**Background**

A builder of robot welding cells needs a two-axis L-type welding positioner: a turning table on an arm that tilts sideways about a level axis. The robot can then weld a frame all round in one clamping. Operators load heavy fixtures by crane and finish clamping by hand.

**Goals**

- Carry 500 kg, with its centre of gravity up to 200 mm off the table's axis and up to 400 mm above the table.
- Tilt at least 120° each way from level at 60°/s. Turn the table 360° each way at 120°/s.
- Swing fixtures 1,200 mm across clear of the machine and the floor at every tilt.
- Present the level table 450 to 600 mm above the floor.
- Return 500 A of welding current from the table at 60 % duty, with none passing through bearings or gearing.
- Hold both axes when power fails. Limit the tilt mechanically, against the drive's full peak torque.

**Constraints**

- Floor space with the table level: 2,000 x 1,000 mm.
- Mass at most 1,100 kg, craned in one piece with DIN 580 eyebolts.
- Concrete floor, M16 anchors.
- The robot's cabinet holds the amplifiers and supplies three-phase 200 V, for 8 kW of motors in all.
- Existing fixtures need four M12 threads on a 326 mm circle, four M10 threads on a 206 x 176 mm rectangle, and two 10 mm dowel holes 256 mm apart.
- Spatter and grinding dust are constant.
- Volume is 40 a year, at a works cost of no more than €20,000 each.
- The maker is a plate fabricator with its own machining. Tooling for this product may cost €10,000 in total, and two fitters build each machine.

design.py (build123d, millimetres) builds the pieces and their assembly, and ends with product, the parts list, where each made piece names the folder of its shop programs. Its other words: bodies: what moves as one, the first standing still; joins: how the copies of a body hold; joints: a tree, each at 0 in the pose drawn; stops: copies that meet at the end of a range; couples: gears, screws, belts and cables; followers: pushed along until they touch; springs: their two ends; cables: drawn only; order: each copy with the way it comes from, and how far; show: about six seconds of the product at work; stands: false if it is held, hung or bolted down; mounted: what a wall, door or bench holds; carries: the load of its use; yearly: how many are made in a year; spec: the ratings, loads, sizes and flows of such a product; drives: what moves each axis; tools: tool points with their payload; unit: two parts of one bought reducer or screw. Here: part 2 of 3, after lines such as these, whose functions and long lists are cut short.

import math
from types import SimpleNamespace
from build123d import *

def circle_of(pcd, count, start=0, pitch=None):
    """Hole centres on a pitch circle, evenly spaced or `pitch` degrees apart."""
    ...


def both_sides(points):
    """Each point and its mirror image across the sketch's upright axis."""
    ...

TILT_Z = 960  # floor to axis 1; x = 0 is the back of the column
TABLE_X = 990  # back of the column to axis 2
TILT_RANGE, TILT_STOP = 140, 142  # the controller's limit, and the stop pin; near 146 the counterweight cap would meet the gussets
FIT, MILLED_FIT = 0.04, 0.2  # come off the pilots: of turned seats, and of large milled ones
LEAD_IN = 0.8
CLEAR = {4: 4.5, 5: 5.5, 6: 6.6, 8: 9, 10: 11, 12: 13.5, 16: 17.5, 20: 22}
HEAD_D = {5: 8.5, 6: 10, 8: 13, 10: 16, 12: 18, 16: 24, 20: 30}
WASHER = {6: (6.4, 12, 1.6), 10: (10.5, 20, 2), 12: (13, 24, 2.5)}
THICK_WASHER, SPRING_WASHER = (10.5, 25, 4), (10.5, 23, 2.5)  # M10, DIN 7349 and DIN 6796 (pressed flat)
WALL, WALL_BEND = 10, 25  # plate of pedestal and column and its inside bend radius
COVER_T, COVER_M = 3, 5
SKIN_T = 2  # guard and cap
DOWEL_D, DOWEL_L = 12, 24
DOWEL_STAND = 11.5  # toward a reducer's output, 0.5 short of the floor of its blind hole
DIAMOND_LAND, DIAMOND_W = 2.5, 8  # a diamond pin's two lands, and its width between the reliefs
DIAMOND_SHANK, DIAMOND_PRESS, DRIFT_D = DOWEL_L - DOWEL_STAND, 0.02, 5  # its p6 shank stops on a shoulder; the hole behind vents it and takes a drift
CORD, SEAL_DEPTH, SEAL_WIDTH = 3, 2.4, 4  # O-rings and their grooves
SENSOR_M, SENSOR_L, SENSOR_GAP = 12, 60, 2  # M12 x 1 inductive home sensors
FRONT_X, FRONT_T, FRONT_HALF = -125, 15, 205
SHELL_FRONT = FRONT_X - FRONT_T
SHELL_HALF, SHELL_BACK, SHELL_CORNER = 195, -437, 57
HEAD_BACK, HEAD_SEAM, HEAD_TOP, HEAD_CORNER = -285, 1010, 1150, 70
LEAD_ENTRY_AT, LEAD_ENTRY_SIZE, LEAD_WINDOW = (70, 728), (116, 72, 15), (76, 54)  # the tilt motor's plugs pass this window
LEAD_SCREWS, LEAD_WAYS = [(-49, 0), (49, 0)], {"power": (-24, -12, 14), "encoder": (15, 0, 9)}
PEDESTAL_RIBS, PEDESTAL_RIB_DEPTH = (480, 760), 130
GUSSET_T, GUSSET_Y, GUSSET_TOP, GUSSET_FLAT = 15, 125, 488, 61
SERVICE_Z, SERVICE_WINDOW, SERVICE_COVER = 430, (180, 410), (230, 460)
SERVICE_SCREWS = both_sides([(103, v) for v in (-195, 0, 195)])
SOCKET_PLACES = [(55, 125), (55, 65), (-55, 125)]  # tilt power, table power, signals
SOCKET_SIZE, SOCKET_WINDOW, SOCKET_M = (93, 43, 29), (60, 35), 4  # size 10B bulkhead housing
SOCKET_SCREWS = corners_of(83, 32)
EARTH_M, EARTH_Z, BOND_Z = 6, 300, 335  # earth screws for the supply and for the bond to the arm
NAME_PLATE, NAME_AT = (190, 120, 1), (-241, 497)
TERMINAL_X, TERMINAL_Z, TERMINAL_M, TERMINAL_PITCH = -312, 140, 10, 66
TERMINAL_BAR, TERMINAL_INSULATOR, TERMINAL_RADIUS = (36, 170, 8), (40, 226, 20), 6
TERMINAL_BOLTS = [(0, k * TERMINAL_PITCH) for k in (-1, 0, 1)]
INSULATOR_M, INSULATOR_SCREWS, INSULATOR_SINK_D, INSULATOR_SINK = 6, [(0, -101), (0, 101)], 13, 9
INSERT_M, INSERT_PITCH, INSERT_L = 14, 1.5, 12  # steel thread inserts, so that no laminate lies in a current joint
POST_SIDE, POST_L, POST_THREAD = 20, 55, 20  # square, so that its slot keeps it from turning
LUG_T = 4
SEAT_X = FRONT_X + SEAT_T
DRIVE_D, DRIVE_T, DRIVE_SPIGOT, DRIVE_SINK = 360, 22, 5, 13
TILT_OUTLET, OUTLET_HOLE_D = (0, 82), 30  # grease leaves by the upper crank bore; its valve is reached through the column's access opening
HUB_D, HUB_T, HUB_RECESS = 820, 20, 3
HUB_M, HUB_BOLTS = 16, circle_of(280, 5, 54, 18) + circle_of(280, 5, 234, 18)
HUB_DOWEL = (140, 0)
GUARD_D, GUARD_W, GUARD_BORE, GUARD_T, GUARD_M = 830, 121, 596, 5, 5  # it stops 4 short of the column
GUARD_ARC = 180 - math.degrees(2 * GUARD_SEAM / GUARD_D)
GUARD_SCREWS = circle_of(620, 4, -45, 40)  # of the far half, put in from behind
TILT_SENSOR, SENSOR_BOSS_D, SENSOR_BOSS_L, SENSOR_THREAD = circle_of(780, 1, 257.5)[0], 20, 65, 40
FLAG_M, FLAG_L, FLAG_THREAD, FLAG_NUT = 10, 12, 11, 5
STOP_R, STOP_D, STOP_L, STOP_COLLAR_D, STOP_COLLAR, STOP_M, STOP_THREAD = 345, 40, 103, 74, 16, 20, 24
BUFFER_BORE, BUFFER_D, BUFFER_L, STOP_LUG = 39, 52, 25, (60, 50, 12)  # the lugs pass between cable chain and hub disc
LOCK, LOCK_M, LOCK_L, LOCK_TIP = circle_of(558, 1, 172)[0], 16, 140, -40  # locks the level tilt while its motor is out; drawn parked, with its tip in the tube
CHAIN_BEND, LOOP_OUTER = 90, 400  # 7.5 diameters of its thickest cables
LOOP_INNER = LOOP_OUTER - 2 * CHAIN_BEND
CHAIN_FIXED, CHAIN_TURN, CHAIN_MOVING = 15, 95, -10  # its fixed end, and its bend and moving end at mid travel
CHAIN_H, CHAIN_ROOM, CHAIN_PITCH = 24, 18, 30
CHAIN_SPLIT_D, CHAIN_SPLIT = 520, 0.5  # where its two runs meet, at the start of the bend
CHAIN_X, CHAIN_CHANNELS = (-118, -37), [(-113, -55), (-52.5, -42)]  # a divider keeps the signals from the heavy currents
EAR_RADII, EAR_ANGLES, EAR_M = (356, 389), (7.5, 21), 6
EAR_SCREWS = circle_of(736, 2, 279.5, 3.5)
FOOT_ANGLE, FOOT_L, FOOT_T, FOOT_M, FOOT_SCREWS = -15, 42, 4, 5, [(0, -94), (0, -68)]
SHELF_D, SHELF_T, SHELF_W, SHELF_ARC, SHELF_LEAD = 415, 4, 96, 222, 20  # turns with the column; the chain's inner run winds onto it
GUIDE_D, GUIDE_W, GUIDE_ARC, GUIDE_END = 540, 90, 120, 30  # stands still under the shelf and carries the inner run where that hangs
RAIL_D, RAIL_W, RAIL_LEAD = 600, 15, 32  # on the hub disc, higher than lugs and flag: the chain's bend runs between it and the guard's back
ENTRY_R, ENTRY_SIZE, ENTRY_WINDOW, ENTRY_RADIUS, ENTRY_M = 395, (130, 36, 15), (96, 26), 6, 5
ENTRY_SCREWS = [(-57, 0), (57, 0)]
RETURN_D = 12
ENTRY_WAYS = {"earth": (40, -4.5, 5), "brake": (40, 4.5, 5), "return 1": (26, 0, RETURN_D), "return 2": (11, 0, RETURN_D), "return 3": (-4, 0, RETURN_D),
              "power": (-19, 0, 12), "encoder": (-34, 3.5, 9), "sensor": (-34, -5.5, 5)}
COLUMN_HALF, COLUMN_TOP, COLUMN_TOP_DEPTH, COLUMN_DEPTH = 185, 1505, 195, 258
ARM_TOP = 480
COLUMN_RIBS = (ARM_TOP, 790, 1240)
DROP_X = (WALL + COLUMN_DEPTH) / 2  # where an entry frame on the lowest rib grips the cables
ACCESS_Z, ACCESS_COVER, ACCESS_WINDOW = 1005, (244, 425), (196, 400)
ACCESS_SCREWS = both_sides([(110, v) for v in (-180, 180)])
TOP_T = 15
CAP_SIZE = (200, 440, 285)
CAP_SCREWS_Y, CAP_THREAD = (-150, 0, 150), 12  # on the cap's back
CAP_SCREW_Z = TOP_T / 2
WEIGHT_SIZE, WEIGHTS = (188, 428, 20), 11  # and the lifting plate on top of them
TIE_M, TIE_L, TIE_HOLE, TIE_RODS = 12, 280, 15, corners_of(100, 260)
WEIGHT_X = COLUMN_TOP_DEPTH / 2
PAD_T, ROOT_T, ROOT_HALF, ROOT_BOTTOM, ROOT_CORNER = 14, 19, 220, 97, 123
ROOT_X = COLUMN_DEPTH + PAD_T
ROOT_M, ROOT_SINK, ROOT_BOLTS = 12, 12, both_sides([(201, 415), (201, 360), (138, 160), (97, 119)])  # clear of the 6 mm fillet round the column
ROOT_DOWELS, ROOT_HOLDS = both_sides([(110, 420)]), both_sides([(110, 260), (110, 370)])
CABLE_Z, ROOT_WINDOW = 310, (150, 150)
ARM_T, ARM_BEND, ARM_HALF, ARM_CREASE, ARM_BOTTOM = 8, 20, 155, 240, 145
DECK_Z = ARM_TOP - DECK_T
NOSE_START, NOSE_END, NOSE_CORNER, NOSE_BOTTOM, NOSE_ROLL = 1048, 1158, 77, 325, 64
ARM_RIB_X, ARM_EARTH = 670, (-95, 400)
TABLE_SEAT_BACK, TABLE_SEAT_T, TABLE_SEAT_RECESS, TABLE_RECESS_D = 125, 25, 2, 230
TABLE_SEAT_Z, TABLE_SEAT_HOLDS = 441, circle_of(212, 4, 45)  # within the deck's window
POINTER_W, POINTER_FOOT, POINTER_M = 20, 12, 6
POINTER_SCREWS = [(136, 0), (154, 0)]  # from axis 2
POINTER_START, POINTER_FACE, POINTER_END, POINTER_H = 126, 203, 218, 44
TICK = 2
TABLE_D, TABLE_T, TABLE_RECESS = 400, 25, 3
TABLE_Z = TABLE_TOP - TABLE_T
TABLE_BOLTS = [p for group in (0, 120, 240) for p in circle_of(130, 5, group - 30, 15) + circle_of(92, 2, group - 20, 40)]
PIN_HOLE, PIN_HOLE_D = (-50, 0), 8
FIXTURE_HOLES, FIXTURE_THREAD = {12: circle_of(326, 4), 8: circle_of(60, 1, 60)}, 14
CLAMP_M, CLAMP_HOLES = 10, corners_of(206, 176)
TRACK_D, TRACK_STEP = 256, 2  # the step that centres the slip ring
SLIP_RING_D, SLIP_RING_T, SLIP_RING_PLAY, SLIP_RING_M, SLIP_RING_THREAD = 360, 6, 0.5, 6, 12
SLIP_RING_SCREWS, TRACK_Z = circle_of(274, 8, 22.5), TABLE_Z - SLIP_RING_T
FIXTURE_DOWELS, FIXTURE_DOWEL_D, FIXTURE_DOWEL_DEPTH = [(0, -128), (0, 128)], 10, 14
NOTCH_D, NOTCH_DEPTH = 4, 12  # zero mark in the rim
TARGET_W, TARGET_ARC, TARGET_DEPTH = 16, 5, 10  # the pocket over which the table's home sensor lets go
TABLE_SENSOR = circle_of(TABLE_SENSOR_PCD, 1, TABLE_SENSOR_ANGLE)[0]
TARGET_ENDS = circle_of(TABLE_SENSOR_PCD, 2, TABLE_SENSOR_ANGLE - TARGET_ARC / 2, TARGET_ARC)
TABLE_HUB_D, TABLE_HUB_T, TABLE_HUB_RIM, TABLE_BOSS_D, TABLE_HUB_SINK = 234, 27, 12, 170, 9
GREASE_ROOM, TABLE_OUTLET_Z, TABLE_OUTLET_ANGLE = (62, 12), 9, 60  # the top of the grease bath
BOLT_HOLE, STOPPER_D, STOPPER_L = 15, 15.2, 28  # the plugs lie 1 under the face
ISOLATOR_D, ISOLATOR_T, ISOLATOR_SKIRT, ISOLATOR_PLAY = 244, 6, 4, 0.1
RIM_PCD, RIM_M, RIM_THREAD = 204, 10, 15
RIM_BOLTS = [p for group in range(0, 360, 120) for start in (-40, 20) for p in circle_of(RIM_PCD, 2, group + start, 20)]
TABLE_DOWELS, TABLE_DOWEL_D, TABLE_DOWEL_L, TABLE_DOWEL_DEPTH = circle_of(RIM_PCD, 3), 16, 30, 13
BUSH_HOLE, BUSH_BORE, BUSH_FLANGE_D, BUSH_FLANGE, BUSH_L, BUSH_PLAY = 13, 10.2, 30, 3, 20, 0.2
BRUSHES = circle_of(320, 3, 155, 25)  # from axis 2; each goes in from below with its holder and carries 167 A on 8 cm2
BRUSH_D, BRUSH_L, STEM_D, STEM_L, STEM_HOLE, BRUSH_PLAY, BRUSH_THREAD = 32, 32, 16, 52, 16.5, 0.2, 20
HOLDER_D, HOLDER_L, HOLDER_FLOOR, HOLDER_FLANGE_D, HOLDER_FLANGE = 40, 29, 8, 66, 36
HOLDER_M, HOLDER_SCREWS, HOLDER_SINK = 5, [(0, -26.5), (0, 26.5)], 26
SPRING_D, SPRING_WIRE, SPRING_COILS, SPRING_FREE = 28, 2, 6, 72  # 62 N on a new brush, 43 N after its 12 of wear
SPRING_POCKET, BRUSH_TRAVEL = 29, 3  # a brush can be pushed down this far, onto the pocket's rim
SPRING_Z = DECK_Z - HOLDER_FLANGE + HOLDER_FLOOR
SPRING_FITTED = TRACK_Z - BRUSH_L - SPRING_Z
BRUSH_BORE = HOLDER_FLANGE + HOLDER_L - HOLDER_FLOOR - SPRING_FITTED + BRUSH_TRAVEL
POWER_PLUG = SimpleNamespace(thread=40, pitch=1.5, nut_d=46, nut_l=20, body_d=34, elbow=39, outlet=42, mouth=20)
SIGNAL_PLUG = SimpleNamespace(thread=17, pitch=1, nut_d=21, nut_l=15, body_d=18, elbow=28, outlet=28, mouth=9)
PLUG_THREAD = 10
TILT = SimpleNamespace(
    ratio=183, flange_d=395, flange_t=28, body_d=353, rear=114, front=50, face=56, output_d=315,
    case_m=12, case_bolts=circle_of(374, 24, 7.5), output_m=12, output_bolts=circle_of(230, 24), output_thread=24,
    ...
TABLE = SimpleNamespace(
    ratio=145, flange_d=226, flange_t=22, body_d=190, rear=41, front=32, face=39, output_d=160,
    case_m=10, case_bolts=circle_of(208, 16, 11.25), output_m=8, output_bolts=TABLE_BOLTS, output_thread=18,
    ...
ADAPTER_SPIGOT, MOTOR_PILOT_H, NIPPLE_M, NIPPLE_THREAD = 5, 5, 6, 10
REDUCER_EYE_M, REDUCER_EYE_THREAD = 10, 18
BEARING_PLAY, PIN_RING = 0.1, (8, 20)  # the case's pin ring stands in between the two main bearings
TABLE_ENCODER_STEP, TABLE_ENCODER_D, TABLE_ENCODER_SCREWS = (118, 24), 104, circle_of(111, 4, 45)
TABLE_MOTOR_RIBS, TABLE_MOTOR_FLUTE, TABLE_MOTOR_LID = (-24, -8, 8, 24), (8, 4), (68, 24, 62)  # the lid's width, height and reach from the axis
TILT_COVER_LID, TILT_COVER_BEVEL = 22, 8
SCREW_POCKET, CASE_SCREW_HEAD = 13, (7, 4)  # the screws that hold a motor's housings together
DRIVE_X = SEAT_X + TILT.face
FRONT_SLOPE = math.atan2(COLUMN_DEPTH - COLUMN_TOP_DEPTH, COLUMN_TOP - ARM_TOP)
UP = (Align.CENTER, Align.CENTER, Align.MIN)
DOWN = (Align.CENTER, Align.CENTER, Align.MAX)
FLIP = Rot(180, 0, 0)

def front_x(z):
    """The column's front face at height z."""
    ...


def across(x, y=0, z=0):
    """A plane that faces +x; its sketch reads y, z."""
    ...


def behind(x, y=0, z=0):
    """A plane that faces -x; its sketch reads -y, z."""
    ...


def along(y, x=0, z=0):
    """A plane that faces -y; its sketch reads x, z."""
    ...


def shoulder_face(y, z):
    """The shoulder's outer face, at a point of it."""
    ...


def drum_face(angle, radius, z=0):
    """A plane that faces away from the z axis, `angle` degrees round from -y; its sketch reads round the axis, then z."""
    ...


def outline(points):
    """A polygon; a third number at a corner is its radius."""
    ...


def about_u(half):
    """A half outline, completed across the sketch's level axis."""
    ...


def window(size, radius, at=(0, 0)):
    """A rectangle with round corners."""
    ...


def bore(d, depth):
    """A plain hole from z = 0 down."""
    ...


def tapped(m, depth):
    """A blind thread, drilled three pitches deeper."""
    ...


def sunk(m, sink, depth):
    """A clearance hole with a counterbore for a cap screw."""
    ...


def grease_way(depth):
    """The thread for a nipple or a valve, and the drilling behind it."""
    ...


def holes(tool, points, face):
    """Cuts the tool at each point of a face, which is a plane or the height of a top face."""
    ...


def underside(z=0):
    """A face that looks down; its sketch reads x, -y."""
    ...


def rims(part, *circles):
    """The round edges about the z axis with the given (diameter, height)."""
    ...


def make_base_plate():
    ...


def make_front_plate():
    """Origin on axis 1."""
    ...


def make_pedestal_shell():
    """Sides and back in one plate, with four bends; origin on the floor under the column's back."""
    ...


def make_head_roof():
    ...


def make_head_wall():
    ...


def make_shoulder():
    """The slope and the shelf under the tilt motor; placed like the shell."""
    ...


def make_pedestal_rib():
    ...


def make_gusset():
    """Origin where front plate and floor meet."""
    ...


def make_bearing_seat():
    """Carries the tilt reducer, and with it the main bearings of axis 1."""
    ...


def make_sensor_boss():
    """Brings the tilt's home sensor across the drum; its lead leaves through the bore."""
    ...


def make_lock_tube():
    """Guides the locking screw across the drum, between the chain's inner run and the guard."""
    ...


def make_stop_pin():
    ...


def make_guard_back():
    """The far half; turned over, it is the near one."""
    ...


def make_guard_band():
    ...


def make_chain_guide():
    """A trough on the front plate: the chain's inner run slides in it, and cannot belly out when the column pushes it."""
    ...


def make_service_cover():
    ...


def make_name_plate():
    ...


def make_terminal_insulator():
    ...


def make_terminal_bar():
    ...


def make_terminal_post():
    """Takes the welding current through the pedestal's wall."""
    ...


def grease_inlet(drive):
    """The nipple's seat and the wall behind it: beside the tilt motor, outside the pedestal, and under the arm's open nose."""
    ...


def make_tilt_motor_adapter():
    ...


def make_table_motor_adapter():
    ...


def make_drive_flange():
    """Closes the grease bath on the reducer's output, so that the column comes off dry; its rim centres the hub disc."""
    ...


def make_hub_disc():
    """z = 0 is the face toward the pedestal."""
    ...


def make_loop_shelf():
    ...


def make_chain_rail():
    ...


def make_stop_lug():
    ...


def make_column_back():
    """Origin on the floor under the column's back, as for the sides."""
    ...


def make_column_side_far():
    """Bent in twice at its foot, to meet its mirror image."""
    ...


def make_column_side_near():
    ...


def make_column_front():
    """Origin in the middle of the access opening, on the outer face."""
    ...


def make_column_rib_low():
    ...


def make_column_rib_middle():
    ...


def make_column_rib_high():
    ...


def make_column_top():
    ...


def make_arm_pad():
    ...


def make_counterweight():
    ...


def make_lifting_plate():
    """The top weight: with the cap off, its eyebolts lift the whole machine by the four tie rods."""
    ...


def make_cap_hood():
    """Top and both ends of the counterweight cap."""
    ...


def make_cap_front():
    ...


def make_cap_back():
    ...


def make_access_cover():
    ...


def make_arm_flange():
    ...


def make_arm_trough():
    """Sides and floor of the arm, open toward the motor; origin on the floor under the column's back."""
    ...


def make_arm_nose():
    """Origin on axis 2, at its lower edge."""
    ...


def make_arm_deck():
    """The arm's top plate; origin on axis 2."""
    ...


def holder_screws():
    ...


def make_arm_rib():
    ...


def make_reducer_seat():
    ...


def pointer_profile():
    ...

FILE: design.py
def make_zero_pointer():
    """Stands by the faceplate's rim; origin on axis 2, on the deck."""
    with BuildPart() as part:
        extrude(along(0) * pointer_profile(), POINTER_W / 2, both=True)
        holes(bore(CLEAR[POINTER_M], POINTER_FOOT), POINTER_SCREWS, POINTER_FOOT)
        with Locations((POINTER_END, 0, POINTER_H)):
            Box(3 * (POINTER_END - POINTER_FACE), TICK, TICK / 2, align=DOWN, mode=Mode.SUBTRACT)
    return part.part


# ---------------------------------------------------------------- faceplate and welding return
def make_faceplate():
    """z = 0 is the seat of the slip ring."""
    with BuildPart() as part:
        Cylinder(TABLE_D / 2, TABLE_T, align=UP)
        Cylinder(TRACK_D / 2, TRACK_STEP, align=DOWN)
        holes(bore(ISOLATOR_D, TABLE_RECESS + TRACK_STEP), [(0, 0)], TABLE_RECESS)
        chamfer(rims(part, (TABLE_D, 0), (TABLE_D, TABLE_T), (ISOLATOR_D, -TRACK_STEP)), LEAD_IN)
        holes(bore(CLAMP_M, TABLE_T + TRACK_STEP), CLAMP_HOLES, TABLE_T)
        holes(bore(BOLT_HOLE, TABLE_T), TABLE_BOLTS, TABLE_T)
        holes(bore(PIN_HOLE_D, FIXTURE_DOWEL_DEPTH), [PIN_HOLE], TABLE_T)
        holes(tapped(RIM_M, RIM_THREAD), RIM_BOLTS, underside(TABLE_RECESS))
        holes(bore(TABLE_DOWEL_D, TABLE_DOWEL_DEPTH), TABLE_DOWELS, underside(TABLE_RECESS))
        holes(tapped(SLIP_RING_M, SLIP_RING_THREAD), SLIP_RING_SCREWS, underside())
        for m, points in FIXTURE_HOLES.items():
            holes(tapped(m, FIXTURE_THREAD), points, TABLE_T)
        holes(bore(FIXTURE_DOWEL_D, FIXTURE_DOWEL_DEPTH), FIXTURE_DOWELS, TABLE_T)
        holes(bore(NOTCH_D, NOTCH_DEPTH), [(TABLE_D / 2, 0)], TABLE_T)
        with BuildSketch():
            SlotCenterPoint((Vector(TARGET_ENDS[0]) + Vector(TARGET_ENDS[1])) / 2, TARGET_ENDS[0], TARGET_W)
        extrude(amount=TARGET_DEPTH, mode=Mode.SUBTRACT)
    return part.part


def table_outlet():
    return drum_face(TABLE_OUTLET_ANGLE + 90, TABLE_BOSS_D / 2, TABLE_OUTLET_Z)


def make_table_hub():
    """z = 0 lies on the reducer's output, which its skirt centres on."""
    d = TABLE_HUB_D - ISOLATOR_PLAY
    with BuildPart() as part:
        with Locations((0, 0, TABLE_HUB_T)):
            Cylinder(d / 2, TABLE_HUB_RIM, align=DOWN)
            Cylinder(TABLE_BOSS_D / 2, TABLE_HUB_T + DRIVE_SPIGOT, align=DOWN)
        holes(bore(TABLE.output_d, DRIVE_SPIGOT), [(0, 0)], 0)
        holes(bore(*GREASE_ROOM), [(0, 0)], underside())
        chamfer(rims(part, (d, TABLE_HUB_T), (TABLE.output_d, -DRIVE_SPIGOT)), LEAD_IN)
        holes(sunk(TABLE.output_m, TABLE_HUB_SINK, TABLE_HUB_T), TABLE_BOLTS, TABLE_HUB_T)
        holes(bore(TABLE.dowel_d, TABLE_HUB_T), [TABLE.dowel], TABLE_HUB_T)
        holes(bore(BUSH_HOLE, TABLE_HUB_RIM), RIM_BOLTS, TABLE_HUB_T)
        holes(bore(TABLE_DOWEL_D, TABLE_HUB_RIM), TABLE_DOWELS, TABLE_HUB_T)
        holes(grease_way((TABLE_BOSS_D - GREASE_ROOM[0]) / 2 + 1), [(0, 0)], table_outlet())
    return part.part


def make_table_insulator():
    """z = 0 lies on the hub, which its skirt centres on."""
    d = ISOLATOR_D - ISOLATOR_PLAY
    with BuildPart() as part:
        with Locations((0, 0, -ISOLATOR_SKIRT)):
            Cylinder(d / 2, ISOLATOR_T + ISOLATOR_SKIRT, align=UP)
        holes(bore(TABLE_HUB_D, ISOLATOR_SKIRT), [(0, 0)], 0)
        chamfer(rims(part, (d, ISOLATOR_T), (TABLE_HUB_D, -ISOLATOR_SKIRT)), LEAD_IN)
        holes(bore(BOLT_HOLE, ISOLATOR_T), TABLE_BOLTS, ISOLATOR_T)
        holes(bore(BUSH_HOLE, ISOLATOR_T), RIM_BOLTS, ISOLATOR_T)
        holes(bore(TABLE_DOWEL_D, ISOLATOR_T), TABLE_DOWELS, ISOLATOR_T)
    return part.part


def make_slip_ring():
    """The brushes' track, a wear part; its screws lie inside their path."""
    with BuildPart() as part:
        Cylinder(SLIP_RING_D / 2, SLIP_RING_T, align=UP)
        Hole((TRACK_D + SLIP_RING_PLAY) / 2)
        holes(bore(CLEAR[SLIP_RING_M], SLIP_RING_T), SLIP_RING_SCREWS, SLIP_RING_T)
    return part.part


def make_brush_holder():
    """z = 0 lies against the deck's underside."""
    with BuildPart() as part:
        Cylinder(HOLDER_FLANGE_D / 2, HOLDER_FLANGE, align=DOWN)
        Cylinder(HOLDER_D / 2, HOLDER_L, align=UP)
        holes(bore(BRUSH_D, BRUSH_BORE), [(0, 0)], HOLDER_L)
        holes(bore(SPRING_POCKET, HOLDER_FLANGE + HOLDER_L - HOLDER_FLOOR), [(0, 0)], HOLDER_L)
        Hole(STEM_HOLE / 2)
        chamfer(rims(part, (BRUSH_D, HOLDER_L), (HOLDER_D, HOLDER_L)), LEAD_IN)
        holes(sunk(HOLDER_M, HOLDER_SINK, HOLDER_FLANGE), HOLDER_SCREWS, underside(-HOLDER_FLANGE))
    return part.part


def make_brush_spring():
    return make_ring(SPRING_D - 2 * SPRING_WIRE, SPRING_D, SPRING_FITTED)


# ---------------------------------------------------------------- bought units
def seal_groove(seal, face):
    groove = bore(seal + CORD + SEAL_WIDTH, SEAL_DEPTH).cut(bore(seal + CORD - SEAL_WIDTH, SEAL_DEPTH))
    holes(groove, [(0, 0)], face)


def chain_links(centre, radius, start, arc):
    """An arc of the cable chain: two side bands, with crossbars and a divider at each link. z is the product's x."""
    place, count = Pos(*centre) * Rot(0, 0, start), round(math.radians(arc) * radius / CHAIN_PITCH)
    inner_start, inner_end = CHAIN_CHANNELS[0][0], CHAIN_CHANNELS[-1][1]
    with BuildPart() as part:
        with BuildSketch(Plane.YZ):
            for (x0, x1), height, mode in [(CHAIN_X, CHAIN_H, Mode.ADD), *((channel, CHAIN_ROOM, Mode.SUBTRACT) for channel in CHAIN_CHANNELS)]:
                with Locations((-radius, x0)):
                    Rectangle(height, x1 - x0, align=(Align.CENTER, Align.MIN), mode=mode)
        revolve(axis=Axis.Z, revolution_arc=arc)
        with Locations((0, 0, inner_start)), PolarLocations(radius, count, arc / count / 2 - 90, arc):
            Box(CHAIN_H + 2, CHAIN_PITCH / 2, inner_end - inner_start, align=UP, mode=Mode.SUBTRACT)
    return place * part.part


def chain_bend():
    return chain_links(circle_of(LOOP_OUTER + LOOP_INNER, 1, CHAIN_TURN - 90)[0], CHAIN_BEND, CHAIN_TURN, 180)


def chain_sector(radii, angles, x0, x1):
    with BuildPart() as part:
        with BuildSketch(Plane.YZ):
            with Locations((-radii[1], x0)):
                Rectangle(radii[1] - radii[0], x1 - x0, align=(Align.MIN, Align.MIN))
        revolve(axis=Axis.Z, revolution_arc=angles[1] - angles[0])
    return Rot(0, 0, angles[0]) * part.part


def make_chain_fixed_run():
    """The half of the chain that lies in the guard, with the end that is screwed to the front plate."""
    cheek = CHAIN_CHANNELS[0][0]
    links = [chain_links((0, 0), LOOP_OUTER, CHAIN_FIXED, CHAIN_TURN - CHAIN_FIXED), chain_bend()]
    ear = [chain_sector(EAR_RADII, EAR_ANGLES, CHAIN_X[0], cheek), chain_sector(EAR_RADII, (EAR_ANGLES[0], CHAIN_FIXED), FRONT_X, cheek)]
    with BuildPart() as part:
        add(links + ear)
        holes(bore(CHAIN_SPLIT_D + CHAIN_SPLIT, GUARD_W), [(0, 0)], 0)
        holes(bore(CLEAR[EAR_M], cheek - FRONT_X), EAR_SCREWS, cheek)
    return part.part


def make_chain_moving_run():
    """The half that winds onto the shelf, with the end that is screwed to it."""
    top = drum_face(FOOT_ANGLE, SHELF_D / 2 + FOOT_T)
    links = [chain_links((0, 0), LOOP_INNER, CHAIN_MOVING, CHAIN_TURN - CHAIN_MOVING), chain_bend()]
    with BuildPart() as part:
        add(links)
        extrude(top * window((FOOT_L, CHAIN_X[1] - CHAIN_X[0] - 4), 3, (0, sum(CHAIN_X) / 2)), -2 * FOOT_T)
        Cylinder((CHAIN_SPLIT_D - CHAIN_SPLIT) / 2, GUARD_W, align=DOWN, mode=Mode.INTERSECT)
        holes(bore(SHELF_D, GUARD_W), [(0, 0)], 0)
        holes(bore(CLEAR[FOOT_M], 2 * FOOT_T), FOOT_SCREWS, top)
    return part.part


def make_reducer_case(drive):
    with BuildPart() as part:
        with Locations((0, 0, -drive.rear)):
            Cylinder((drive.body_d - MILLED_FIT) / 2, drive.rear + drive.front, align=UP)
        Cylinder(drive.flange_d / 2, drive.flange_t, align=UP)
        holes(bore(drive.output_d - MILLED_FIT + BEARING_PLAY, drive.front + drive.rear - 22), [(0, 0)], drive.front)
        Hole(drive.rear_bore / 2)
        add(make_ring(drive.output_d - 2 * PIN_RING[0], drive.output_d + 2, PIN_RING[1]).moved(Pos(0, 0, -PIN_RING[1] / 2)))
        chamfer(rims(part, (drive.body_d - MILLED_FIT, -drive.rear), (drive.rear_bore, -drive.rear)), LEAD_IN)
        holes(bore(CLEAR[drive.case_m], drive.flange_t), drive.case_bolts, drive.flange_t)
        holes(bore(drive.adapter_m, 18), drive.adapter_bolts, underside(-drive.rear))
        seal_groove(drive.rear_seal, underside(-drive.rear))
        if drive is TILT:  # the thread that it is craned by
            holes(bore(REDUCER_EYE_M, REDUCER_EYE_THREAD), [(0, 0)], drum_face(180, drive.flange_d / 2, drive.flange_t / 2))
    return part.part


def make_reducer_output(drive):
    """The carrier, with its cranks and cycloid discs; grease passes along the cranks' bores."""
    back = 22 + BEARING_PLAY - drive.rear
    with BuildPart() as part:
        with Locations((0, 0, back)):
            Cylinder((drive.output_d - MILLED_FIT) / 2, drive.face - back, align=UP)
        waist = make_ring(drive.output_d - 2 * PIN_RING[0] - BEARING_PLAY, drive.output_d, PIN_RING[1] + BEARING_PLAY)
        add(waist.moved(Pos(0, 0, -(PIN_RING[1] + BEARING_PLAY) / 2)), mode=Mode.SUBTRACT)
        Hole(drive.gear_d / 2 + 1)
        holes(bore(drive.crank_d, drive.face - back), drive.cranks, drive.face)
        chamfer(rims(part, (drive.output_d - MILLED_FIT, drive.face)), LEAD_IN)
        holes(bore(drive.output_m, drive.output_thread), drive.output_bolts, drive.face)
        holes(bore(drive.dowel_d, DOWEL_L / 2), [drive.dowel], drive.face)
        seal_groove(drive.output_seal, drive.face)
    return part.part


def motor_z(drive):
    """The motor's flange, from the reducer's seat."""
    return -drive.rear - drive.adapter_l


def make_input_gear(drive):
    """Comes with the reducer; keyed to the motor's shaft and drawn onto its end."""
    mouth, shaft_end = motor_z(drive) + 15, motor_z(drive) + drive.shaft_l
    with BuildPart() as part:
        with Locations((0, 0, mouth)):
            Cylinder(drive.shaft_d / 2 + 10, shaft_end + 15 - mouth, align=UP)
            Cylinder(drive.gear_d / 2, drive.gear_top - mouth, align=UP)
        holes(bore(drive.shaft_d + FIT, shaft_end - mouth), [(0, 0)], shaft_end)
        chamfer(rims(part, (drive.shaft_d + FIT, mouth), (drive.gear_d, drive.gear_top)), LEAD_IN)
        with Locations((drive.shaft_d / 2, 0, mouth)):
            Box(6.6, drive.key + FIT, shaft_end - mouth, align=UP, mode=Mode.SUBTRACT)
        Hole(CLEAR[drive.draw_m] / 2)
    return part.part


def octagon(side, corner):
    return outline(about_u([(-side / 2, side / 2 - corner), (corner - side / 2, side / 2), (side / 2 - corner, side / 2), (side / 2, side / 2 - corner)]))


def motor_section(drive, inset=0):
    """A square frame, notched at its corners for the flange screws."""
    half, notch = drive.side / 2 - inset, drive.notch - inset
    quarter = [(half, notch - 3), (half - 3, notch), (notch + 4, notch), (notch, notch + 4), (notch, half - 3), (notch - 3, half)]
    return outline(about_u([(-u, v) for u, v in quarter] + quarter[::-1]))


def socket_face(socket):
    """Where a plug seats on a motor; the sockets lie on the motor's -y side."""
    return along(-socket[1], socket[0], -socket[2])


def motor_socket(socket, plug):
    with BuildPart() as part:
        Box(plug.thread + 4, plug.thread, 20, align=DOWN)
        Cylinder(plug.thread / 2, PLUG_THREAD, align=UP)
    return socket_face(socket) * part.part


def make_motor_stator(drive):
    with BuildPart() as part:
        extrude(octagon(drive.side, drive.corner), -drive.flange)
        extrude(motor_section(drive, 1), -drive.stator)
        for start, end in ((0, drive.seam - 1), (drive.seam + 1, drive.stator)):
            extrude(Plane.XY.offset(-start) * motor_section(drive), start - end)
        Cylinder((drive.pilot - FIT) / 2, MOTOR_PILOT_H, align=UP)
        chamfer(rims(part, (drive.pilot - FIT, MOTOR_PILOT_H)), LEAD_IN / 2)
        holes(bore(2 * drive.notch + 1, drive.stator - drive.flange - 10), [(0, 0)], -drive.flange - 10)
        Hole((drive.shaft_d + BEARING_PLAY) / 2)
        holes(bore(CLEAR[drive.motor_m], drive.flange), drive.motor_bolts, 0)
        if drive is TABLE:  # cooling ribs
            with Locations([(u, side * drive.side / 2, -drive.flange - 6) for u in TABLE_MOTOR_RIBS for side in (-1, 1)]):
                Box(TABLE_MOTOR_FLUTE[0], 2 * TABLE_MOTOR_FLUTE[1], drive.stator - drive.flange - 12, align=DOWN, mode=Mode.SUBTRACT)
    return part.part


def make_motor_rotor(drive):
    with BuildPart() as part:
        Cylinder(drive.shaft_d / 2, drive.shaft_l, align=UP)
        Cylinder(drive.shaft_d / 2, drive.brake + 10, align=DOWN)
        chamfer(rims(part, (drive.shaft_d, drive.shaft_l)), LEAD_IN)
        with Locations((0, 0, -drive.flange - 10 - BEARING_PLAY)):
            Cylinder(drive.notch, drive.stator - drive.flange - 10 - 2 * BEARING_PLAY, align=DOWN)
        with Locations((drive.shaft_d / 2, 0, 20)):
            Box(6, drive.key, drive.shaft_l - 25, align=UP)
        holes(bore(drive.draw_m, 3 * drive.draw_m), [(0, 0)], drive.shaft_l)
    return part.part


def screw_pockets(drive, edge, z):
    """Four screws that look backward, each sunk in one edge of the frame's lobes."""
    places = [Rot(0, 0, turn) * Pos(SCREW_POCKET / 2 - drive.side / 2, edge * (drive.notch - SCREW_POCKET / 2), z) for turn in range(0, 360, 90)]
    with Locations(places):
        Box(SCREW_POCKET, SCREW_POCKET, SCREW_POCKET + 3, align=DOWN, mode=Mode.SUBTRACT)
        Cylinder(CASE_SCREW_HEAD[0] / 2, CASE_SCREW_HEAD[1], align=DOWN)


def make_motor_brake(drive):
    """Spring-applied, released by 24 V; it carries the rear bearing and the power socket."""
    section = motor_section(drive) if drive is TILT else octagon(drive.side - 2, drive.side / 2 - 25)
    with BuildPart() as part:
        extrude(Plane.XY.offset(-drive.stator) * section, drive.stator - drive.brake)
        add(motor_socket(drive.power_socket, POWER_PLUG))
        Hole((drive.shaft_d + BEARING_PLAY) / 2)
        if drive is TILT:
            screw_pockets(drive, -1, -drive.stator - 20)
        else:  # release-screw plugs
            for turn in (90, 180, 0):
                holes(bore(9, 2), [(drive.notch / 2, 0)], Plane((Rot(0, 0, turn) * across(drive.side / 2 - 1, 0, -drive.stator - 14)).location))
    return part.part


def make_tilt_motor_encoder():
    start, lid, taper = TILT.brake, TILT.encoder - TILT_COVER_LID, TILT.encoder - TILT_COVER_BEVEL
    section, end = (octagon(TILT.side - 2 * inset, TILT.notch + 5 - inset / 2) for inset in (0, TILT_COVER_BEVEL))
    with BuildPart() as part:
        extrude(Plane.XY.offset(-start) * motor_section(TILT), start - lid)
        extrude(Plane.XY.offset(-lid) * section, lid - taper)
        loft([Plane.XY.offset(-taper) * section, Plane.XY.offset(-TILT.encoder) * end])
        screw_pockets(TILT, 1, 2 - lid)
        add(motor_socket(TILT.signal_socket, SIGNAL_PLUG))
        holes(bore(TILT.shaft_d + 2, 12), [(0, 0)], -start)
    return part.part


def make_table_motor_encoder():
    step_d, step_l = TABLE_ENCODER_STEP
    with BuildPart() as part:
        with Locations((0, 0, -TABLE.brake)):
            Cylinder(step_d / 2, step_l, align=DOWN)
            Cylinder(TABLE_ENCODER_D / 2, TABLE.encoder - TABLE.brake, align=DOWN)
        fillet(rims(part, (TABLE_ENCODER_D, -TABLE.encoder)), 6)
        with Locations([(u, v, -TABLE.brake - step_l) for u, v in TABLE_ENCODER_SCREWS]):
            Cylinder(CASE_SCREW_HEAD[0] / 2 - 0.5, CASE_SCREW_HEAD[1], align=DOWN)
        lid = across(TABLE_MOTOR_LID[2], 0, -TABLE.brake - step_l / 2)  # over the brake's terminals
        extrude(lid * window(TABLE_MOTOR_LID, 2), -20)
        extrude(lid * window([c - 6 for c in TABLE_MOTOR_LID], 1), -1.5, mode=Mode.SUBTRACT)
        add(motor_socket(TABLE.signal_socket, SIGNAL_PLUG))
        add(along(10 - TABLE_ENCODER_D / 2, 0, 18 - TABLE.encoder) * Solid.make_cylinder(5, 36))  # battery port
        holes(bore(TABLE.shaft_d + 2, 12), [(0, 0)], -TABLE.brake)
    return part.part


def make_plug(plug):
    """A keyed elbow plug; its cable leaves along +x."""
    with BuildPart() as part:
        Cylinder(plug.nut_d / 2, plug.nut_l, align=UP)
        Cylinder(plug.body_d / 2, plug.elbow + plug.body_d / 2, align=UP)
        add(across(0, 0, plug.elbow) * Solid.make_cylinder(plug.body_d / 2 - 1, plug.outlet))
        holes(bore(plug.thread, PLUG_THREAD + 1), [(0, 0)], underside())
        holes(bore(plug.mouth, 12), [(0, 0)], across(plug.outlet, 0, plug.elbow))
    return part.part


def make_socket():
    length, width, height = SOCKET_SIZE
    with BuildPart() as part:
        extrude(window(SOCKET_SIZE, 4), 5)
        extrude(window((length - 20, width), 4), height)
        extrude(window((SOCKET_WINDOW[0] - 2, SOCKET_WINDOW[1] - 2), 3), -WALL - 6)
        extrude(Plane.XY.offset(height) * window((SOCKET_WINDOW[0] + 4, SOCKET_WINDOW[1]), 2), -14, mode=Mode.SUBTRACT)
        holes(bore(4, 8), [(u, v) for u in (-20, -10, 0, 10, 20) for v in (-7, 7)], height - 14)
        holes(bore(CLEAR[SOCKET_M], 5), SOCKET_SCREWS, 5)
    return part.part


def make_cable_entry(size, ways, screws):
    t = size[2]
    with BuildPart() as part:
        extrude(window(size, 6), t)
        for u, v, d in ways.values():
            holes(bore(d + 0.2, t), [(u, v)], t)
        holes(bore(CLEAR[ENTRY_M], t), screws, t)
    return part.part


def make_lug(m, cable, t):
    """A tubular cable lug; its cable leaves along +x."""
    barrel = cable / 2 + 1.5
    with BuildPart() as part:
        extrude(window((3.4 * m, 2 * m), m / 2, (0.7 * m, 0)), t)
        add(across(2 * m, 0, barrel) * Solid.make_cylinder(barrel, 3 * m))
        holes(bore(m + 0.5, t), [(0, 0)], t)
        holes(bore(cable, 2 * m), [(0, 0)], across(5 * m, 0, barrel))
    return part.part


def make_insulating_bush():
    """z = 0 is the underside of its flange."""
    with BuildPart() as part:
        Cylinder(BUSH_FLANGE_D / 2, BUSH_FLANGE, align=UP)
        Cylinder((BUSH_HOLE - BUSH_PLAY) / 2, BUSH_L - BUSH_FLANGE, align=DOWN)
        chamfer(rims(part, (BUSH_HOLE - BUSH_PLAY, BUSH_FLANGE - BUSH_L)), LEAD_IN / 2)
        Hole(BUSH_BORE / 2)
    return part.part


def make_brush():
    """A copper-graphite block on a copper stem; z = 0 is the shoulder that the spring presses on."""
    with BuildPart() as part:
        Cylinder((BRUSH_D - BRUSH_PLAY) / 2, BRUSH_L, align=UP)
        Cylinder(STEM_D / 2, STEM_L, align=DOWN)
        chamfer(rims(part, (BRUSH_D - BRUSH_PLAY, BRUSH_L), (STEM_D, -STEM_L)), LEAD_IN)
        holes(tapped(TERMINAL_M, BRUSH_THREAD), [(0, 0)], underside(-STEM_L))
    return part.part


def make_sensor():
    """z = 0 is the sensing face."""
    with BuildPart() as part:
        Cylinder(SENSOR_M / 2, SENSOR_L, align=DOWN)
    return part.part


def make_relief_valve():
    with BuildPart() as part:
        Cylinder(NIPPLE_M / 2, 6, align=DOWN)
        add(hexagon(8, 5))
        Cylinder(3, 9, align=UP)
    return part.part


def make_grease_nipple():
    with BuildPart() as part:
        Cylinder(NIPPLE_M / 2, 6, align=DOWN)
        add(hexagon(7, 4))
        Cylinder(2.2, 8, align=UP)
        with Locations((0, 0, 9)):
            Sphere(3.2)
    return part.part


# ---------------------------------------------------------------- standard parts
def hexagon(flats, height):
    with BuildPart() as part:
        with BuildSketch():
            RegularPolygon(flats / 2, 6, major_radius=False)
        extrude(amount=height)
    return part.part


def make_cap_screw(m, length):
    with BuildPart() as part:
        Cylinder(HEAD_D[m] / 2, m, align=UP)
        Cylinder(m / 2, length, align=DOWN)
        add(Pos(0, 0, m / 2) * hexagon({5: 4, 6: 5, 8: 6, 10: 8, 12: 10, 16: 14, 20: 17}[m], m), mode=Mode.SUBTRACT)
    return part.part


def make_button_screw(m, length):
    d, height, key = {4: (7.6, 2.2, 2.5), 5: (9.5, 2.75, 3), 6: (10.5, 3.3, 4)}[m]
    with BuildPart() as part:
        Cone(d / 2, 0.3 * d, height, align=UP)
        Cylinder(m / 2, length, align=DOWN)
        add(Pos(0, 0, height / 3) * hexagon(key, height), mode=Mode.SUBTRACT)
    return part.part


def make_hex_bolt(length, m=TERMINAL_M, flats=16, height=6.4):
    with BuildPart() as part:
        add(hexagon(flats, height))
        Cylinder(m / 2, length, align=DOWN)
    return part.part


def make_nut(m, flats, height):
    with BuildPart() as part:
        add(hexagon(flats, height))
        Hole(m / 2)
    return part.part


def make_ring(inside, outside, height):
    with BuildPart() as part:
        Cylinder(outside / 2, height, align=UP)
        Hole(inside / 2)
    return part.part


def make_pin(d, length, align=UP):
    with BuildPart() as part:
        Cylinder(d / 2, length, align=align)
        chamfer(part.edges().filter_by(GeomType.CIRCLE), d / 20)
    return part.part


def make_diamond_pin():
    """Its shank stands on z = 0. Its head bears along y only, and so clocks a flange without fighting the pilot: it gives 0.09 each way along x."""
    head_d, shank_d = DOWEL_D - FIT, DOWEL_D + DIAMOND_PRESS
    land = math.sqrt(head_d ** 2 - DIAMOND_LAND ** 2) / 2
    relief = [(DIAMOND_LAND / 2, land), (DIAMOND_W / 2, 0), (DIAMOND_LAND / 2, -land), (head_d, -land), (head_d, land)]
    with BuildPart() as part:
        Cylinder(head_d / 2, DOWEL_STAND, align=DOWN)
        chamfer(rims(part, (head_d, -DOWEL_STAND)), LEAD_IN)
        for side in (-1, 1):
            extrude(outline([(side * u, v) for u, v in relief]), -DOWEL_STAND, mode=Mode.SUBTRACT)
        Cylinder(shank_d / 2, DIAMOND_SHANK, align=UP)
        chamfer(rims(part, (shank_d, DIAMOND_SHANK)), LEAD_IN)
    return part.part


def make_o_ring(inside):
    with BuildPart() as part:
        Torus((inside + CORD) / 2, CORD / 2)
    return part.part


# ---------------------------------------------------------------- where things sit
def on_tilt(x):
    return across(x, 0, TILT_Z).location


def on_table(z):
    return Pos(TABLE_X, 0, z)


def at(place, points, z=0, turn=Location()):
    """A place for each point of a hole pattern."""
    return [place * Pos(u, v, z) * turn for u, v in points]


TILT_SEAT, TABLE_SEAT_AT = on_tilt(SEAT_X), on_table(TABLE_SEAT_Z)
TILT_MOTOR = TILT_SEAT * Pos(0, 0, motor_z(TILT))
TABLE_MOTOR = TABLE_SEAT_AT * Pos(0, 0, motor_z(TABLE)) * Rot(0, 0, -90)
TILT_POWER_PLUG = TILT_MOTOR * socket_face(TILT.power_socket).location
TILT_SIGNAL_PLUG = TILT_MOTOR * socket_face(TILT.signal_socket).location
TABLE_POWER_PLUG = TABLE_MOTOR * socket_face(TABLE.power_socket).location * Rot(0, 0, 90)
TABLE_SIGNAL_PLUG = TABLE_MOTOR * socket_face(TABLE.signal_socket).location * Rot(0, 0, 180)
TABLE_HUB = TABLE_SEAT_AT * Pos(0, 0, TABLE.face)
RIM_FACES = at(TABLE_HUB, RIM_BOLTS, TABLE_HUB_T - TABLE_HUB_RIM, FLIP)
GREASE_INLETS = [motor * grease_inlet(drive)[0].location for motor, drive in ((TILT_MOTOR, TILT), (TABLE_MOTOR, TABLE))]

GREASE_OUTLETS = [on_tilt(DRIVE_X + DRIVE_T) * Pos(*TILT_OUTLET), TABLE_HUB * table_outlet().location]
LEAD_ENTRY = shoulder_face(*LEAD_ENTRY_AT).location
SOCKETS = [behind(SHELL_BACK, *place).location for place in SOCKET_PLACES]
FIXED_ENTRY = on_tilt(SHELL_FRONT) * Pos(0, -ENTRY_R) * FLIP
ARM_ENTRY = across(ARM_RIB_X + ARM_T, 0, CABLE_Z).location * Rot(0, 0, 180)
COLUMN_ENTRY = Pos(DROP_X, 0, COLUMN_RIBS[0]) * Rot(0, 0, -90)
CHAIN_FOOT = on_tilt(0) * drum_face(FOOT_ANGLE, SHELF_D / 2 + FOOT_T).location
STOP_PIN = on_tilt(FRONT_X) * Pos(0, -STOP_R)
STOP_LUGS = [on_tilt(-HUB_T - STOP_LUG[2]) * Rot(0, 0, side * TILT_STOP) * Pos(side * (BUFFER_D + STOP_LUG[0]) / 2, -STOP_R) for side in (-1, 1)]
TERMINAL = along(-SHELL_HALF, TERMINAL_X, TERMINAL_Z).location
BAR_Z = TERMINAL_INSULATOR[2]
POST_LUGS = [TERMINAL * Pos(0, 0, BAR_Z - POST_L - layer * LUG_T) * Rot(0, 0, way) * turn for layer, way, turn in ((2, 90, Location()), (2, 90, FLIP), (1, -90, Location()))]
BRUSH_END = TRACK_Z - BRUSH_L - STEM_L
BRUSH_LUGS = at(on_table(BRUSH_END), BRUSHES, turn=Rot(0, 180, 0))
EARTH_LUG_T = 1
EARTH_LUGS = [face.location * Rot(0, 0, turn) for face, turn in
              ((behind(SHELL_FRONT, 0, EARTH_Z), -90), (behind(SHELL_FRONT, 0, BOND_Z), 90), (across(ARM_RIB_X + ARM_T, *ARM_EARTH), -90))]
FLAG_X = -HUB_T - FLAG_NUT
TILT_SENSOR_AT = on_tilt(FLAG_X - 6.4 - SENSOR_GAP) * Pos(*TILT_SENSOR)
TABLE_SENSOR_AT = on_table(TABLE_Z - SENSOR_GAP) * Pos(*TABLE_SENSOR)
ACCESS = Plane((front_x(ACCESS_Z), 0, ACCESS_Z), x_dir=(0, 1, 0), z_dir=(math.cos(FRONT_SLOPE), 0, math.sin(FRONT_SLOPE))).location
SERVICE = behind(SHELL_BACK, 0, SERVICE_Z).location
STACK = Pos(WEIGHT_X, 0, COLUMN_TOP + TOP_T)
STACK_H = (WEIGHTS + 1) * WEIGHT_SIZE[2]
ROOT = across(ROOT_X).location
SEAL_Z = SEAL_DEPTH / 2

if __name__ == "__main__":
    m12x30, m5x10, m5x20, m6x20 = make_cap_screw(12, 30), make_button_screw(5, 10), make_cap_screw(5, 20), make_cap_screw(6, 20)
    gusset, pedestal_rib, weight = make_gusset(), make_pedestal_rib(), make_counterweight()
    guard_back, guard_band, earth_lug = make_guard_back(), make_guard_band(), make_lug(EARTH_M, 5, EARTH_LUG_T)
    socket, entry, sensor, nipple = make_socket(), make_cable_entry(ENTRY_SIZE, ENTRY_WAYS, ENTRY_SCREWS), make_sensor(), make_grease_nipple()
    power_plug, signal_plug, dowel = make_plug(POWER_PLUG), make_plug(SIGNAL_PLUG), make_pin(DOWEL_D, DOWEL_L)
    lug, washer_6, washer_10, washer_12 = make_lug(TERMINAL_M, RETURN_D, LUG_T), *(make_ring(*WASHER[m]) for m in (6, 10, TIE_M))
    bolt_25, bolt_20, sensor_nut = make_hex_bolt(25), make_hex_bolt(20), make_nut(SENSOR_M, 18, 6)
    m4x12, m6x10, m6x25, m8x30, m8x25, m8x35 = (make_button_screw(4, 12), make_button_screw(6, 10), make_cap_screw(6, 25),
                                                make_cap_screw(8, 30), make_cap_screw(8, 25), make_cap_screw(8, 35))
    m10x40, m12x20, m12x35, m12x45, m16x35 = (make_cap_screw(m, length) for m, length in ((10, 40), (12, 20), (12, 35), (12, 45), (16, 35)))
    m5x8, m5x25, m6x16, bolt_40 = make_button_screw(5, 8), make_cap_screw(5, 25), make_button_screw(6, 16), make_hex_bolt(40)
    thick_washer, spring_washer, stop_lug = make_ring(*THICK_WASHER), make_ring(*SPRING_WASHER), make_stop_lug()
    stopper, table_dowel = make_pin(STOPPER_D, STOPPER_L, DOWN), make_pin(TABLE_DOWEL_D, TABLE_DOWEL_L)
    tie_rod, tie_nut, bush = make_pin(TIE_M, TIE_L, DOWN), make_nut(TIE_M, 18, 14.4), make_insulating_bush()
    holder, brush, spring = make_brush_holder(), make_brush(), make_brush_spring()
    valve, insert, pointer_screw = make_relief_valve(), make_ring(TERMINAL_M, INSERT_M, INSERT_L), make_button_screw(POINTER_M, 20)
    assembly = Compound(children=[
        Location() * make_base_plate(),  # Base plate-1
        on_tilt(SHELL_FRONT) * make_front_plate(),  # Front plate-1
        Location() * make_pedestal_shell(),  # Pedestal shell-1
        on_tilt(HEAD_BACK) * make_head_roof(),  # Head roof-1
        on_tilt(HEAD_BACK) * make_head_wall(),  # Head wall-1
        Location() * make_shoulder(),  # Shoulder-1
        *[Pos(SHELL_FRONT, 0, z - WALL) * pedestal_rib for z in PEDESTAL_RIBS],  # Pedestal rib
        *[along(y, FRONT_X).location * gusset for y in (GUSSET_T - GUSSET_Y, GUSSET_Y)],  # Gusset
        on_tilt(FRONT_X) * make_bearing_seat(),  # Bearing seat-1
        on_tilt(FRONT_X) * Pos(*TILT_SENSOR) * make_sensor_boss(),  # Sensor boss-1
        on_tilt(FRONT_X) * Pos(*LOCK) * make_lock_tube(),  # Lock tube-1
        on_tilt(FRONT_X) * Rot(0, 0, GUIDE_END - 180) * make_chain_guide(),  # Chain guide-1
        STOP_PIN * make_stop_pin(),  # Stop pin-1
        STOP_PIN * Pos(0, 0, STOP_L - BUFFER_L) * make_ring(BUFFER_BORE, BUFFER_D, BUFFER_L),  # Stop buffer-1
        STOP_PIN * Pos(0, 0, -FRONT_T) * FLIP * make_cap_screw(STOP_M, 35),  # Stop screw-1
        on_tilt(SHELL_FRONT) * Pos(*LOCK) * FLIP * make_nut(LOCK_M, 24, 8),  # Locking nut-1
        on_tilt(LOCK_TIP - LOCK_L) * Pos(*LOCK) * FLIP * make_hex_bolt(LOCK_L, LOCK_M, 24, 10),  # Locking screw-1
        *[on_tilt(FRONT_X) * turn * guard_back for turn in (Location(), Pos(0, 0, GUARD_T) * Rot(0, 180, 0))],  # Guard back
        *[on_tilt(FRONT_X) * Rot(0, 0, GUARD_ARC / 2 + turn) * guard_band for turn in (-90, 90)],  # Guard band
        *[place * m5x20 for place in at(on_tilt(SHELL_FRONT), both_sides(GUARD_SCREWS), turn=FLIP)],  # Guard screw
        SERVICE * make_service_cover(),  # Service cover-1
        *[place * m5x10 for place in at(SERVICE, SERVICE_SCREWS, COVER_T)],  # Service screw
        along(-SHELL_HALF, *NAME_AT).location * make_name_plate(),  # Name plate-1
        *[place * socket for place in SOCKETS[:2]],  # Power socket
        SOCKETS[2] * socket,  # Signal socket-1
        *[place * m4x12 for housing in SOCKETS for place in at(housing, SOCKET_SCREWS, 5)],  # Socket screw
        *[place * earth_lug for place in EARTH_LUGS],  # Earth lug
        *[place * Pos(0, 0, EARTH_LUG_T) * m6x10 for place in EARTH_LUGS],  # Earth screw
        TERMINAL * make_terminal_insulator(),  # Terminal insulator-1
        *[place * washer_6 for place in at(TERMINAL, INSULATOR_SCREWS, BAR_Z - INSULATOR_SINK)],  # Insulator washer
        *[place * m6x20 for place in at(TERMINAL, INSULATOR_SCREWS, BAR_Z - INSULATOR_SINK + WASHER[6][2])],  # Insulator screw
        *[place * insert for place in at(TERMINAL, TERMINAL_BOLTS[::2], BAR_Z - INSERT_L)],  # Terminal insert
        TERMINAL * Pos(0, 0, BAR_Z) * make_terminal_bar(),  # Terminal bar-1
        TERMINAL * Pos(0, 0, BAR_Z - POST_L) * make_terminal_post(),  # Terminal post-1
        *[place * washer_10 for place in at(TERMINAL, TERMINAL_BOLTS, BAR_Z + TERMINAL_BAR[2])],  # Terminal washer
        *[place * bolt_25 for place in at(TERMINAL, TERMINAL_BOLTS, BAR_Z + TERMINAL_BAR[2] + WASHER[10][2])],  # Terminal bolt
        *[place * lug for place in POST_LUGS],  # Post lug
        POST_LUGS[1] * Pos(0, 0, LUG_T) * spring_washer,  # Post washer-1
        POST_LUGS[1] * Pos(0, 0, LUG_T + SPRING_WASHER[2]) * make_hex_bolt(30),  # Post bolt-1
        *[place * entry for place in (FIXED_ENTRY, ARM_ENTRY, COLUMN_ENTRY * Pos(0, 0, ENTRY_SIZE[2]) * FLIP)],  # Cable entry
        *[place * m5x25 for frame in (FIXED_ENTRY, ARM_ENTRY, COLUMN_ENTRY) for place in at(frame, ENTRY_SCREWS, ENTRY_SIZE[2])],  # Entry screw
        LEAD_ENTRY * make_cable_entry(LEAD_ENTRY_SIZE, LEAD_WAYS, LEAD_SCREWS),  # Lead entry-1
        *[place * m5x20 for place in at(LEAD_ENTRY, LEAD_SCREWS, LEAD_ENTRY_SIZE[2])],  # Lead entry screw
        on_tilt(0) * make_chain_fixed_run(),  # Chain fixed run-1
        on_tilt(0) * make_chain_moving_run(),  # Chain moving run-1
        *[place * m6x25 for place in at(on_tilt(CHAIN_CHANNELS[0][0]), EAR_SCREWS)],  # Chain ear screw
        *[place * m5x8 for place in at(CHAIN_FOOT, FOOT_SCREWS)],  # Chain foot screw
        TILT_SEAT * make_reducer_case(TILT),  # Tilt reducer case-1
        TILT_SEAT * make_reducer_output(TILT),  # Tilt reducer output-1
        TILT_SEAT * make_input_gear(TILT),  # Tilt input gear-1
        *[place * m12x45 for place in at(TILT_SEAT, TILT.case_bolts, TILT.flange_t)],  # Tilt case screw
        TILT_SEAT * Pos(0, 0, SEAL_Z - TILT.rear) * make_o_ring(TILT.rear_seal),  # Tilt adapter seal-1
        TILT_SEAT * Pos(0, 0, TILT.face - SEAL_Z) * make_o_ring(TILT.output_seal),  # Tilt output seal-1
        TILT_MOTOR * make_tilt_motor_adapter(),  # Tilt motor adapter-1
        *[place * m8x30 for place in at(TILT_MOTOR, TILT.adapter_bolts, TILT.adapter_l - TILT.adapter_flange, FLIP)],  # Tilt adapter screw
        TILT_MOTOR * Pos(0, 0, SEAL_Z) * make_o_ring(TILT.motor_seal),  # Tilt motor seal-1
        TILT_MOTOR * make_motor_stator(TILT),  # Tilt motor stator-1
        TILT_MOTOR * make_motor_rotor(TILT),  # Tilt motor rotor-1
        TILT_MOTOR * make_motor_brake(TILT),  # Tilt motor brake-1
        TILT_MOTOR * make_tilt_motor_encoder(),  # Tilt motor encoder-1
        *[place * m12x35 for place in at(TILT_MOTOR, TILT.motor_bolts, -TILT.flange, FLIP)],  # Tilt motor screw
        TILT_SEAT * Pos(0, 0, TILT.gear_top) * make_cap_screw(TILT.draw_m, TILT.draw_l),  # Tilt draw bolt-1
        on_tilt(DRIVE_X) * make_drive_flange(),  # Drive flange-1
        *[place * m12x30 for place in at(on_tilt(DRIVE_X), TILT.output_bolts, DRIVE_T - DRIVE_SINK)],  # Drive flange screw
        on_tilt(DRIVE_X) * Pos(*TILT.dowel) * make_diamond_pin(),  # Output dowel-1
        on_tilt(DRIVE_X + DRIVE_T - DOWEL_L / 2) * Pos(*HUB_DOWEL) * dowel,  # Hub dowel-1
        *[place * sensor for place in (TILT_SENSOR_AT, TABLE_SENSOR_AT)],  # Home sensor
        *[place * sensor_nut for place in (on_tilt(FRONT_X + SENSOR_BOSS_L) * Pos(*TILT_SENSOR), on_table(DECK_Z) * Pos(*TABLE_SENSOR) * FLIP)],  # Sensor nut
        on_tilt(FLAG_X) * Pos(*TILT_SENSOR) * FLIP * make_hex_bolt(FLAG_L),  # Home flag-1
        on_tilt(-HUB_T) * Pos(*TILT_SENSOR) * FLIP * make_nut(FLAG_M, 16, FLAG_NUT),  # Flag nut-1
        on_tilt(-HUB_T) * make_hub_disc(),  # Hub disc-1
        on_tilt(-HUB_T - SHELF_W) * Rot(0, 0, SHELF_LEAD) * make_loop_shelf(),  # Loop shelf-1
        on_tilt(-HUB_T - RAIL_W) * Rot(0, 0, RAIL_LEAD) * make_chain_rail(),  # Chain rail-1
        *[place * stop_lug for place in STOP_LUGS],  # Stop lug
        *[place * m16x35 for place in at(on_tilt(0), HUB_BOLTS)],  # Hub screw
        Location() * make_column_back(),  # Column back-1
        Location() * make_column_side_near(),  # Column side near-1
        Location() * make_column_side_far(),  # Column side far-1
        ACCESS * make_column_front(),  # Column front-1
        Pos(WALL, 0, COLUMN_RIBS[0] - WALL) * make_column_rib_low(),  # Column rib low-1
        Pos(WALL, 0, COLUMN_RIBS[1] - WALL) * make_column_rib_middle(),  # Column rib middle-1
        Pos(WALL, 0, COLUMN_RIBS[2] - WALL) * make_column_rib_high(),  # Column rib high-1
        Pos(WEIGHT_X, 0, COLUMN_TOP) * make_column_top(),  # Column top-1
        across(COLUMN_DEPTH).location * make_arm_pad(),  # Arm pad-1
        ACCESS * make_access_cover(),  # Access cover-1
        *[place * m5x10 for place in at(ACCESS, ACCESS_SCREWS, COVER_T)],  # Access screw
        *[STACK * Pos(0, 0, k * WEIGHT_SIZE[2]) * weight for k in range(WEIGHTS)],  # Counterweight
        STACK * Pos(0, 0, WEIGHTS * WEIGHT_SIZE[2]) * make_lifting_plate(),  # Lifting plate-1
        *[place * tie_rod for place in at(STACK, TIE_RODS, TIE_L - TOP_T)],  # Tie rod
        *[place * washer_12 for place in at(STACK, TIE_RODS, STACK_H)],  # Tie washer
        *[place * tie_nut for place in at(STACK, TIE_RODS, STACK_H + WASHER[TIE_M][2])],  # Tie nut
        across(-SKIN_T, 0, COLUMN_TOP).location * make_cap_hood(),  # Cap hood-1
        across(-SKIN_T, 0, COLUMN_TOP).location * make_cap_back(),  # Cap back-1
        across(CAP_SIZE[0] - 2 * SKIN_T, 0, COLUMN_TOP).location * make_cap_front(),  # Cap front-1
        *[behind(-SKIN_T, y, COLUMN_TOP + CAP_SCREW_Z).location * m5x10 for y in CAP_SCREWS_Y],  # Cap screw
        ROOT * make_arm_flange(),  # Arm flange-1
        *[place * m12x20 for place in at(ROOT, ROOT_BOLTS, ROOT_T - ROOT_SINK)],  # Arm screw
        *[place * dowel for place in at(ROOT, ROOT_DOWELS, -DOWEL_L / 2)],  # Arm dowel
        Location() * make_arm_trough(),  # Arm trough-1
        on_table(NOSE_BOTTOM) * make_arm_nose(),  # Arm nose-1
        on_table(DECK_Z) * make_arm_deck(),  # Arm deck-1
        across(ARM_RIB_X).location * make_arm_rib(),  # Arm rib-1
        on_table(TABLE_SEAT_Z + TABLE_SEAT_RECESS - TABLE_SEAT_T) * make_reducer_seat(),  # Reducer seat-1
        on_table(ARM_TOP) * make_zero_pointer(),  # Zero pointer-1
        *[place * pointer_screw for place in at(on_table(ARM_TOP), POINTER_SCREWS, POINTER_FOOT)],  # Pointer screw
        TABLE_SEAT_AT * make_reducer_case(TABLE),  # Table reducer case-1
        TABLE_SEAT_AT * make_reducer_output(TABLE),  # Table reducer output-1
        TABLE_SEAT_AT * Rot(0, 0, -90) * make_input_gear(TABLE),  # Table input gear-1
        *[place * m10x40 for place in at(TABLE_SEAT_AT, TABLE.case_bolts, TABLE.flange_t)],  # Table case screw
        TABLE_SEAT_AT * Pos(0, 0, SEAL_Z - TABLE.rear) * make_o_ring(TABLE.rear_seal),  # Table adapter seal-1
        TABLE_SEAT_AT * Pos(0, 0, TABLE.face - SEAL_Z) * make_o_ring(TABLE.output_seal),  # Table output seal-1
        TABLE_MOTOR * make_table_motor_adapter(),  # Table motor adapter-1
        *[place * m6x25 for place in at(TABLE_MOTOR, TABLE.adapter_bolts, TABLE.adapter_l - TABLE.adapter_flange, FLIP)],  # Table adapter screw
        TABLE_MOTOR * Pos(0, 0, SEAL_Z) * make_o_ring(TABLE.motor_seal),  # Table motor seal-1
        TABLE_MOTOR * make_motor_stator(TABLE),  # Table motor stator-1
        TABLE_MOTOR * make_motor_rotor(TABLE),  # Table motor rotor-1
        TABLE_MOTOR * make_motor_brake(TABLE),  # Table motor brake-1
        TABLE_MOTOR * make_table_motor_encoder(),  # Table motor encoder-1
        *[place * m8x25 for place in at(TABLE_MOTOR, TABLE.motor_bolts, -TABLE.flange, FLIP)],  # Table motor screw
        TABLE_SEAT_AT * Pos(0, 0, TABLE.gear_top) * make_cap_screw(TABLE.draw_m, TABLE.draw_l),  # Table draw bolt-1
        *[inlet * nipple for inlet in GREASE_INLETS],  # Grease nipple
        *[outlet * valve for outlet in GREASE_OUTLETS],  # Relief valve
        *[place * power_plug for place in (TILT_POWER_PLUG, TABLE_POWER_PLUG)],  # Power plug
        *[place * signal_plug for place in (TILT_SIGNAL_PLUG, TABLE_SIGNAL_PLUG)],  # Encoder plug
        *[place * holder for place in at(on_table(DECK_Z), BRUSHES)],  # Brush holder
        *[place * m5x20 for place in at(on_table(DECK_Z), holder_screws(), HOLDER_SINK - HOLDER_FLANGE, FLIP)],  # Holder screw
        *[place * spring for place in at(on_table(SPRING_Z), BRUSHES)],  # Brush spring
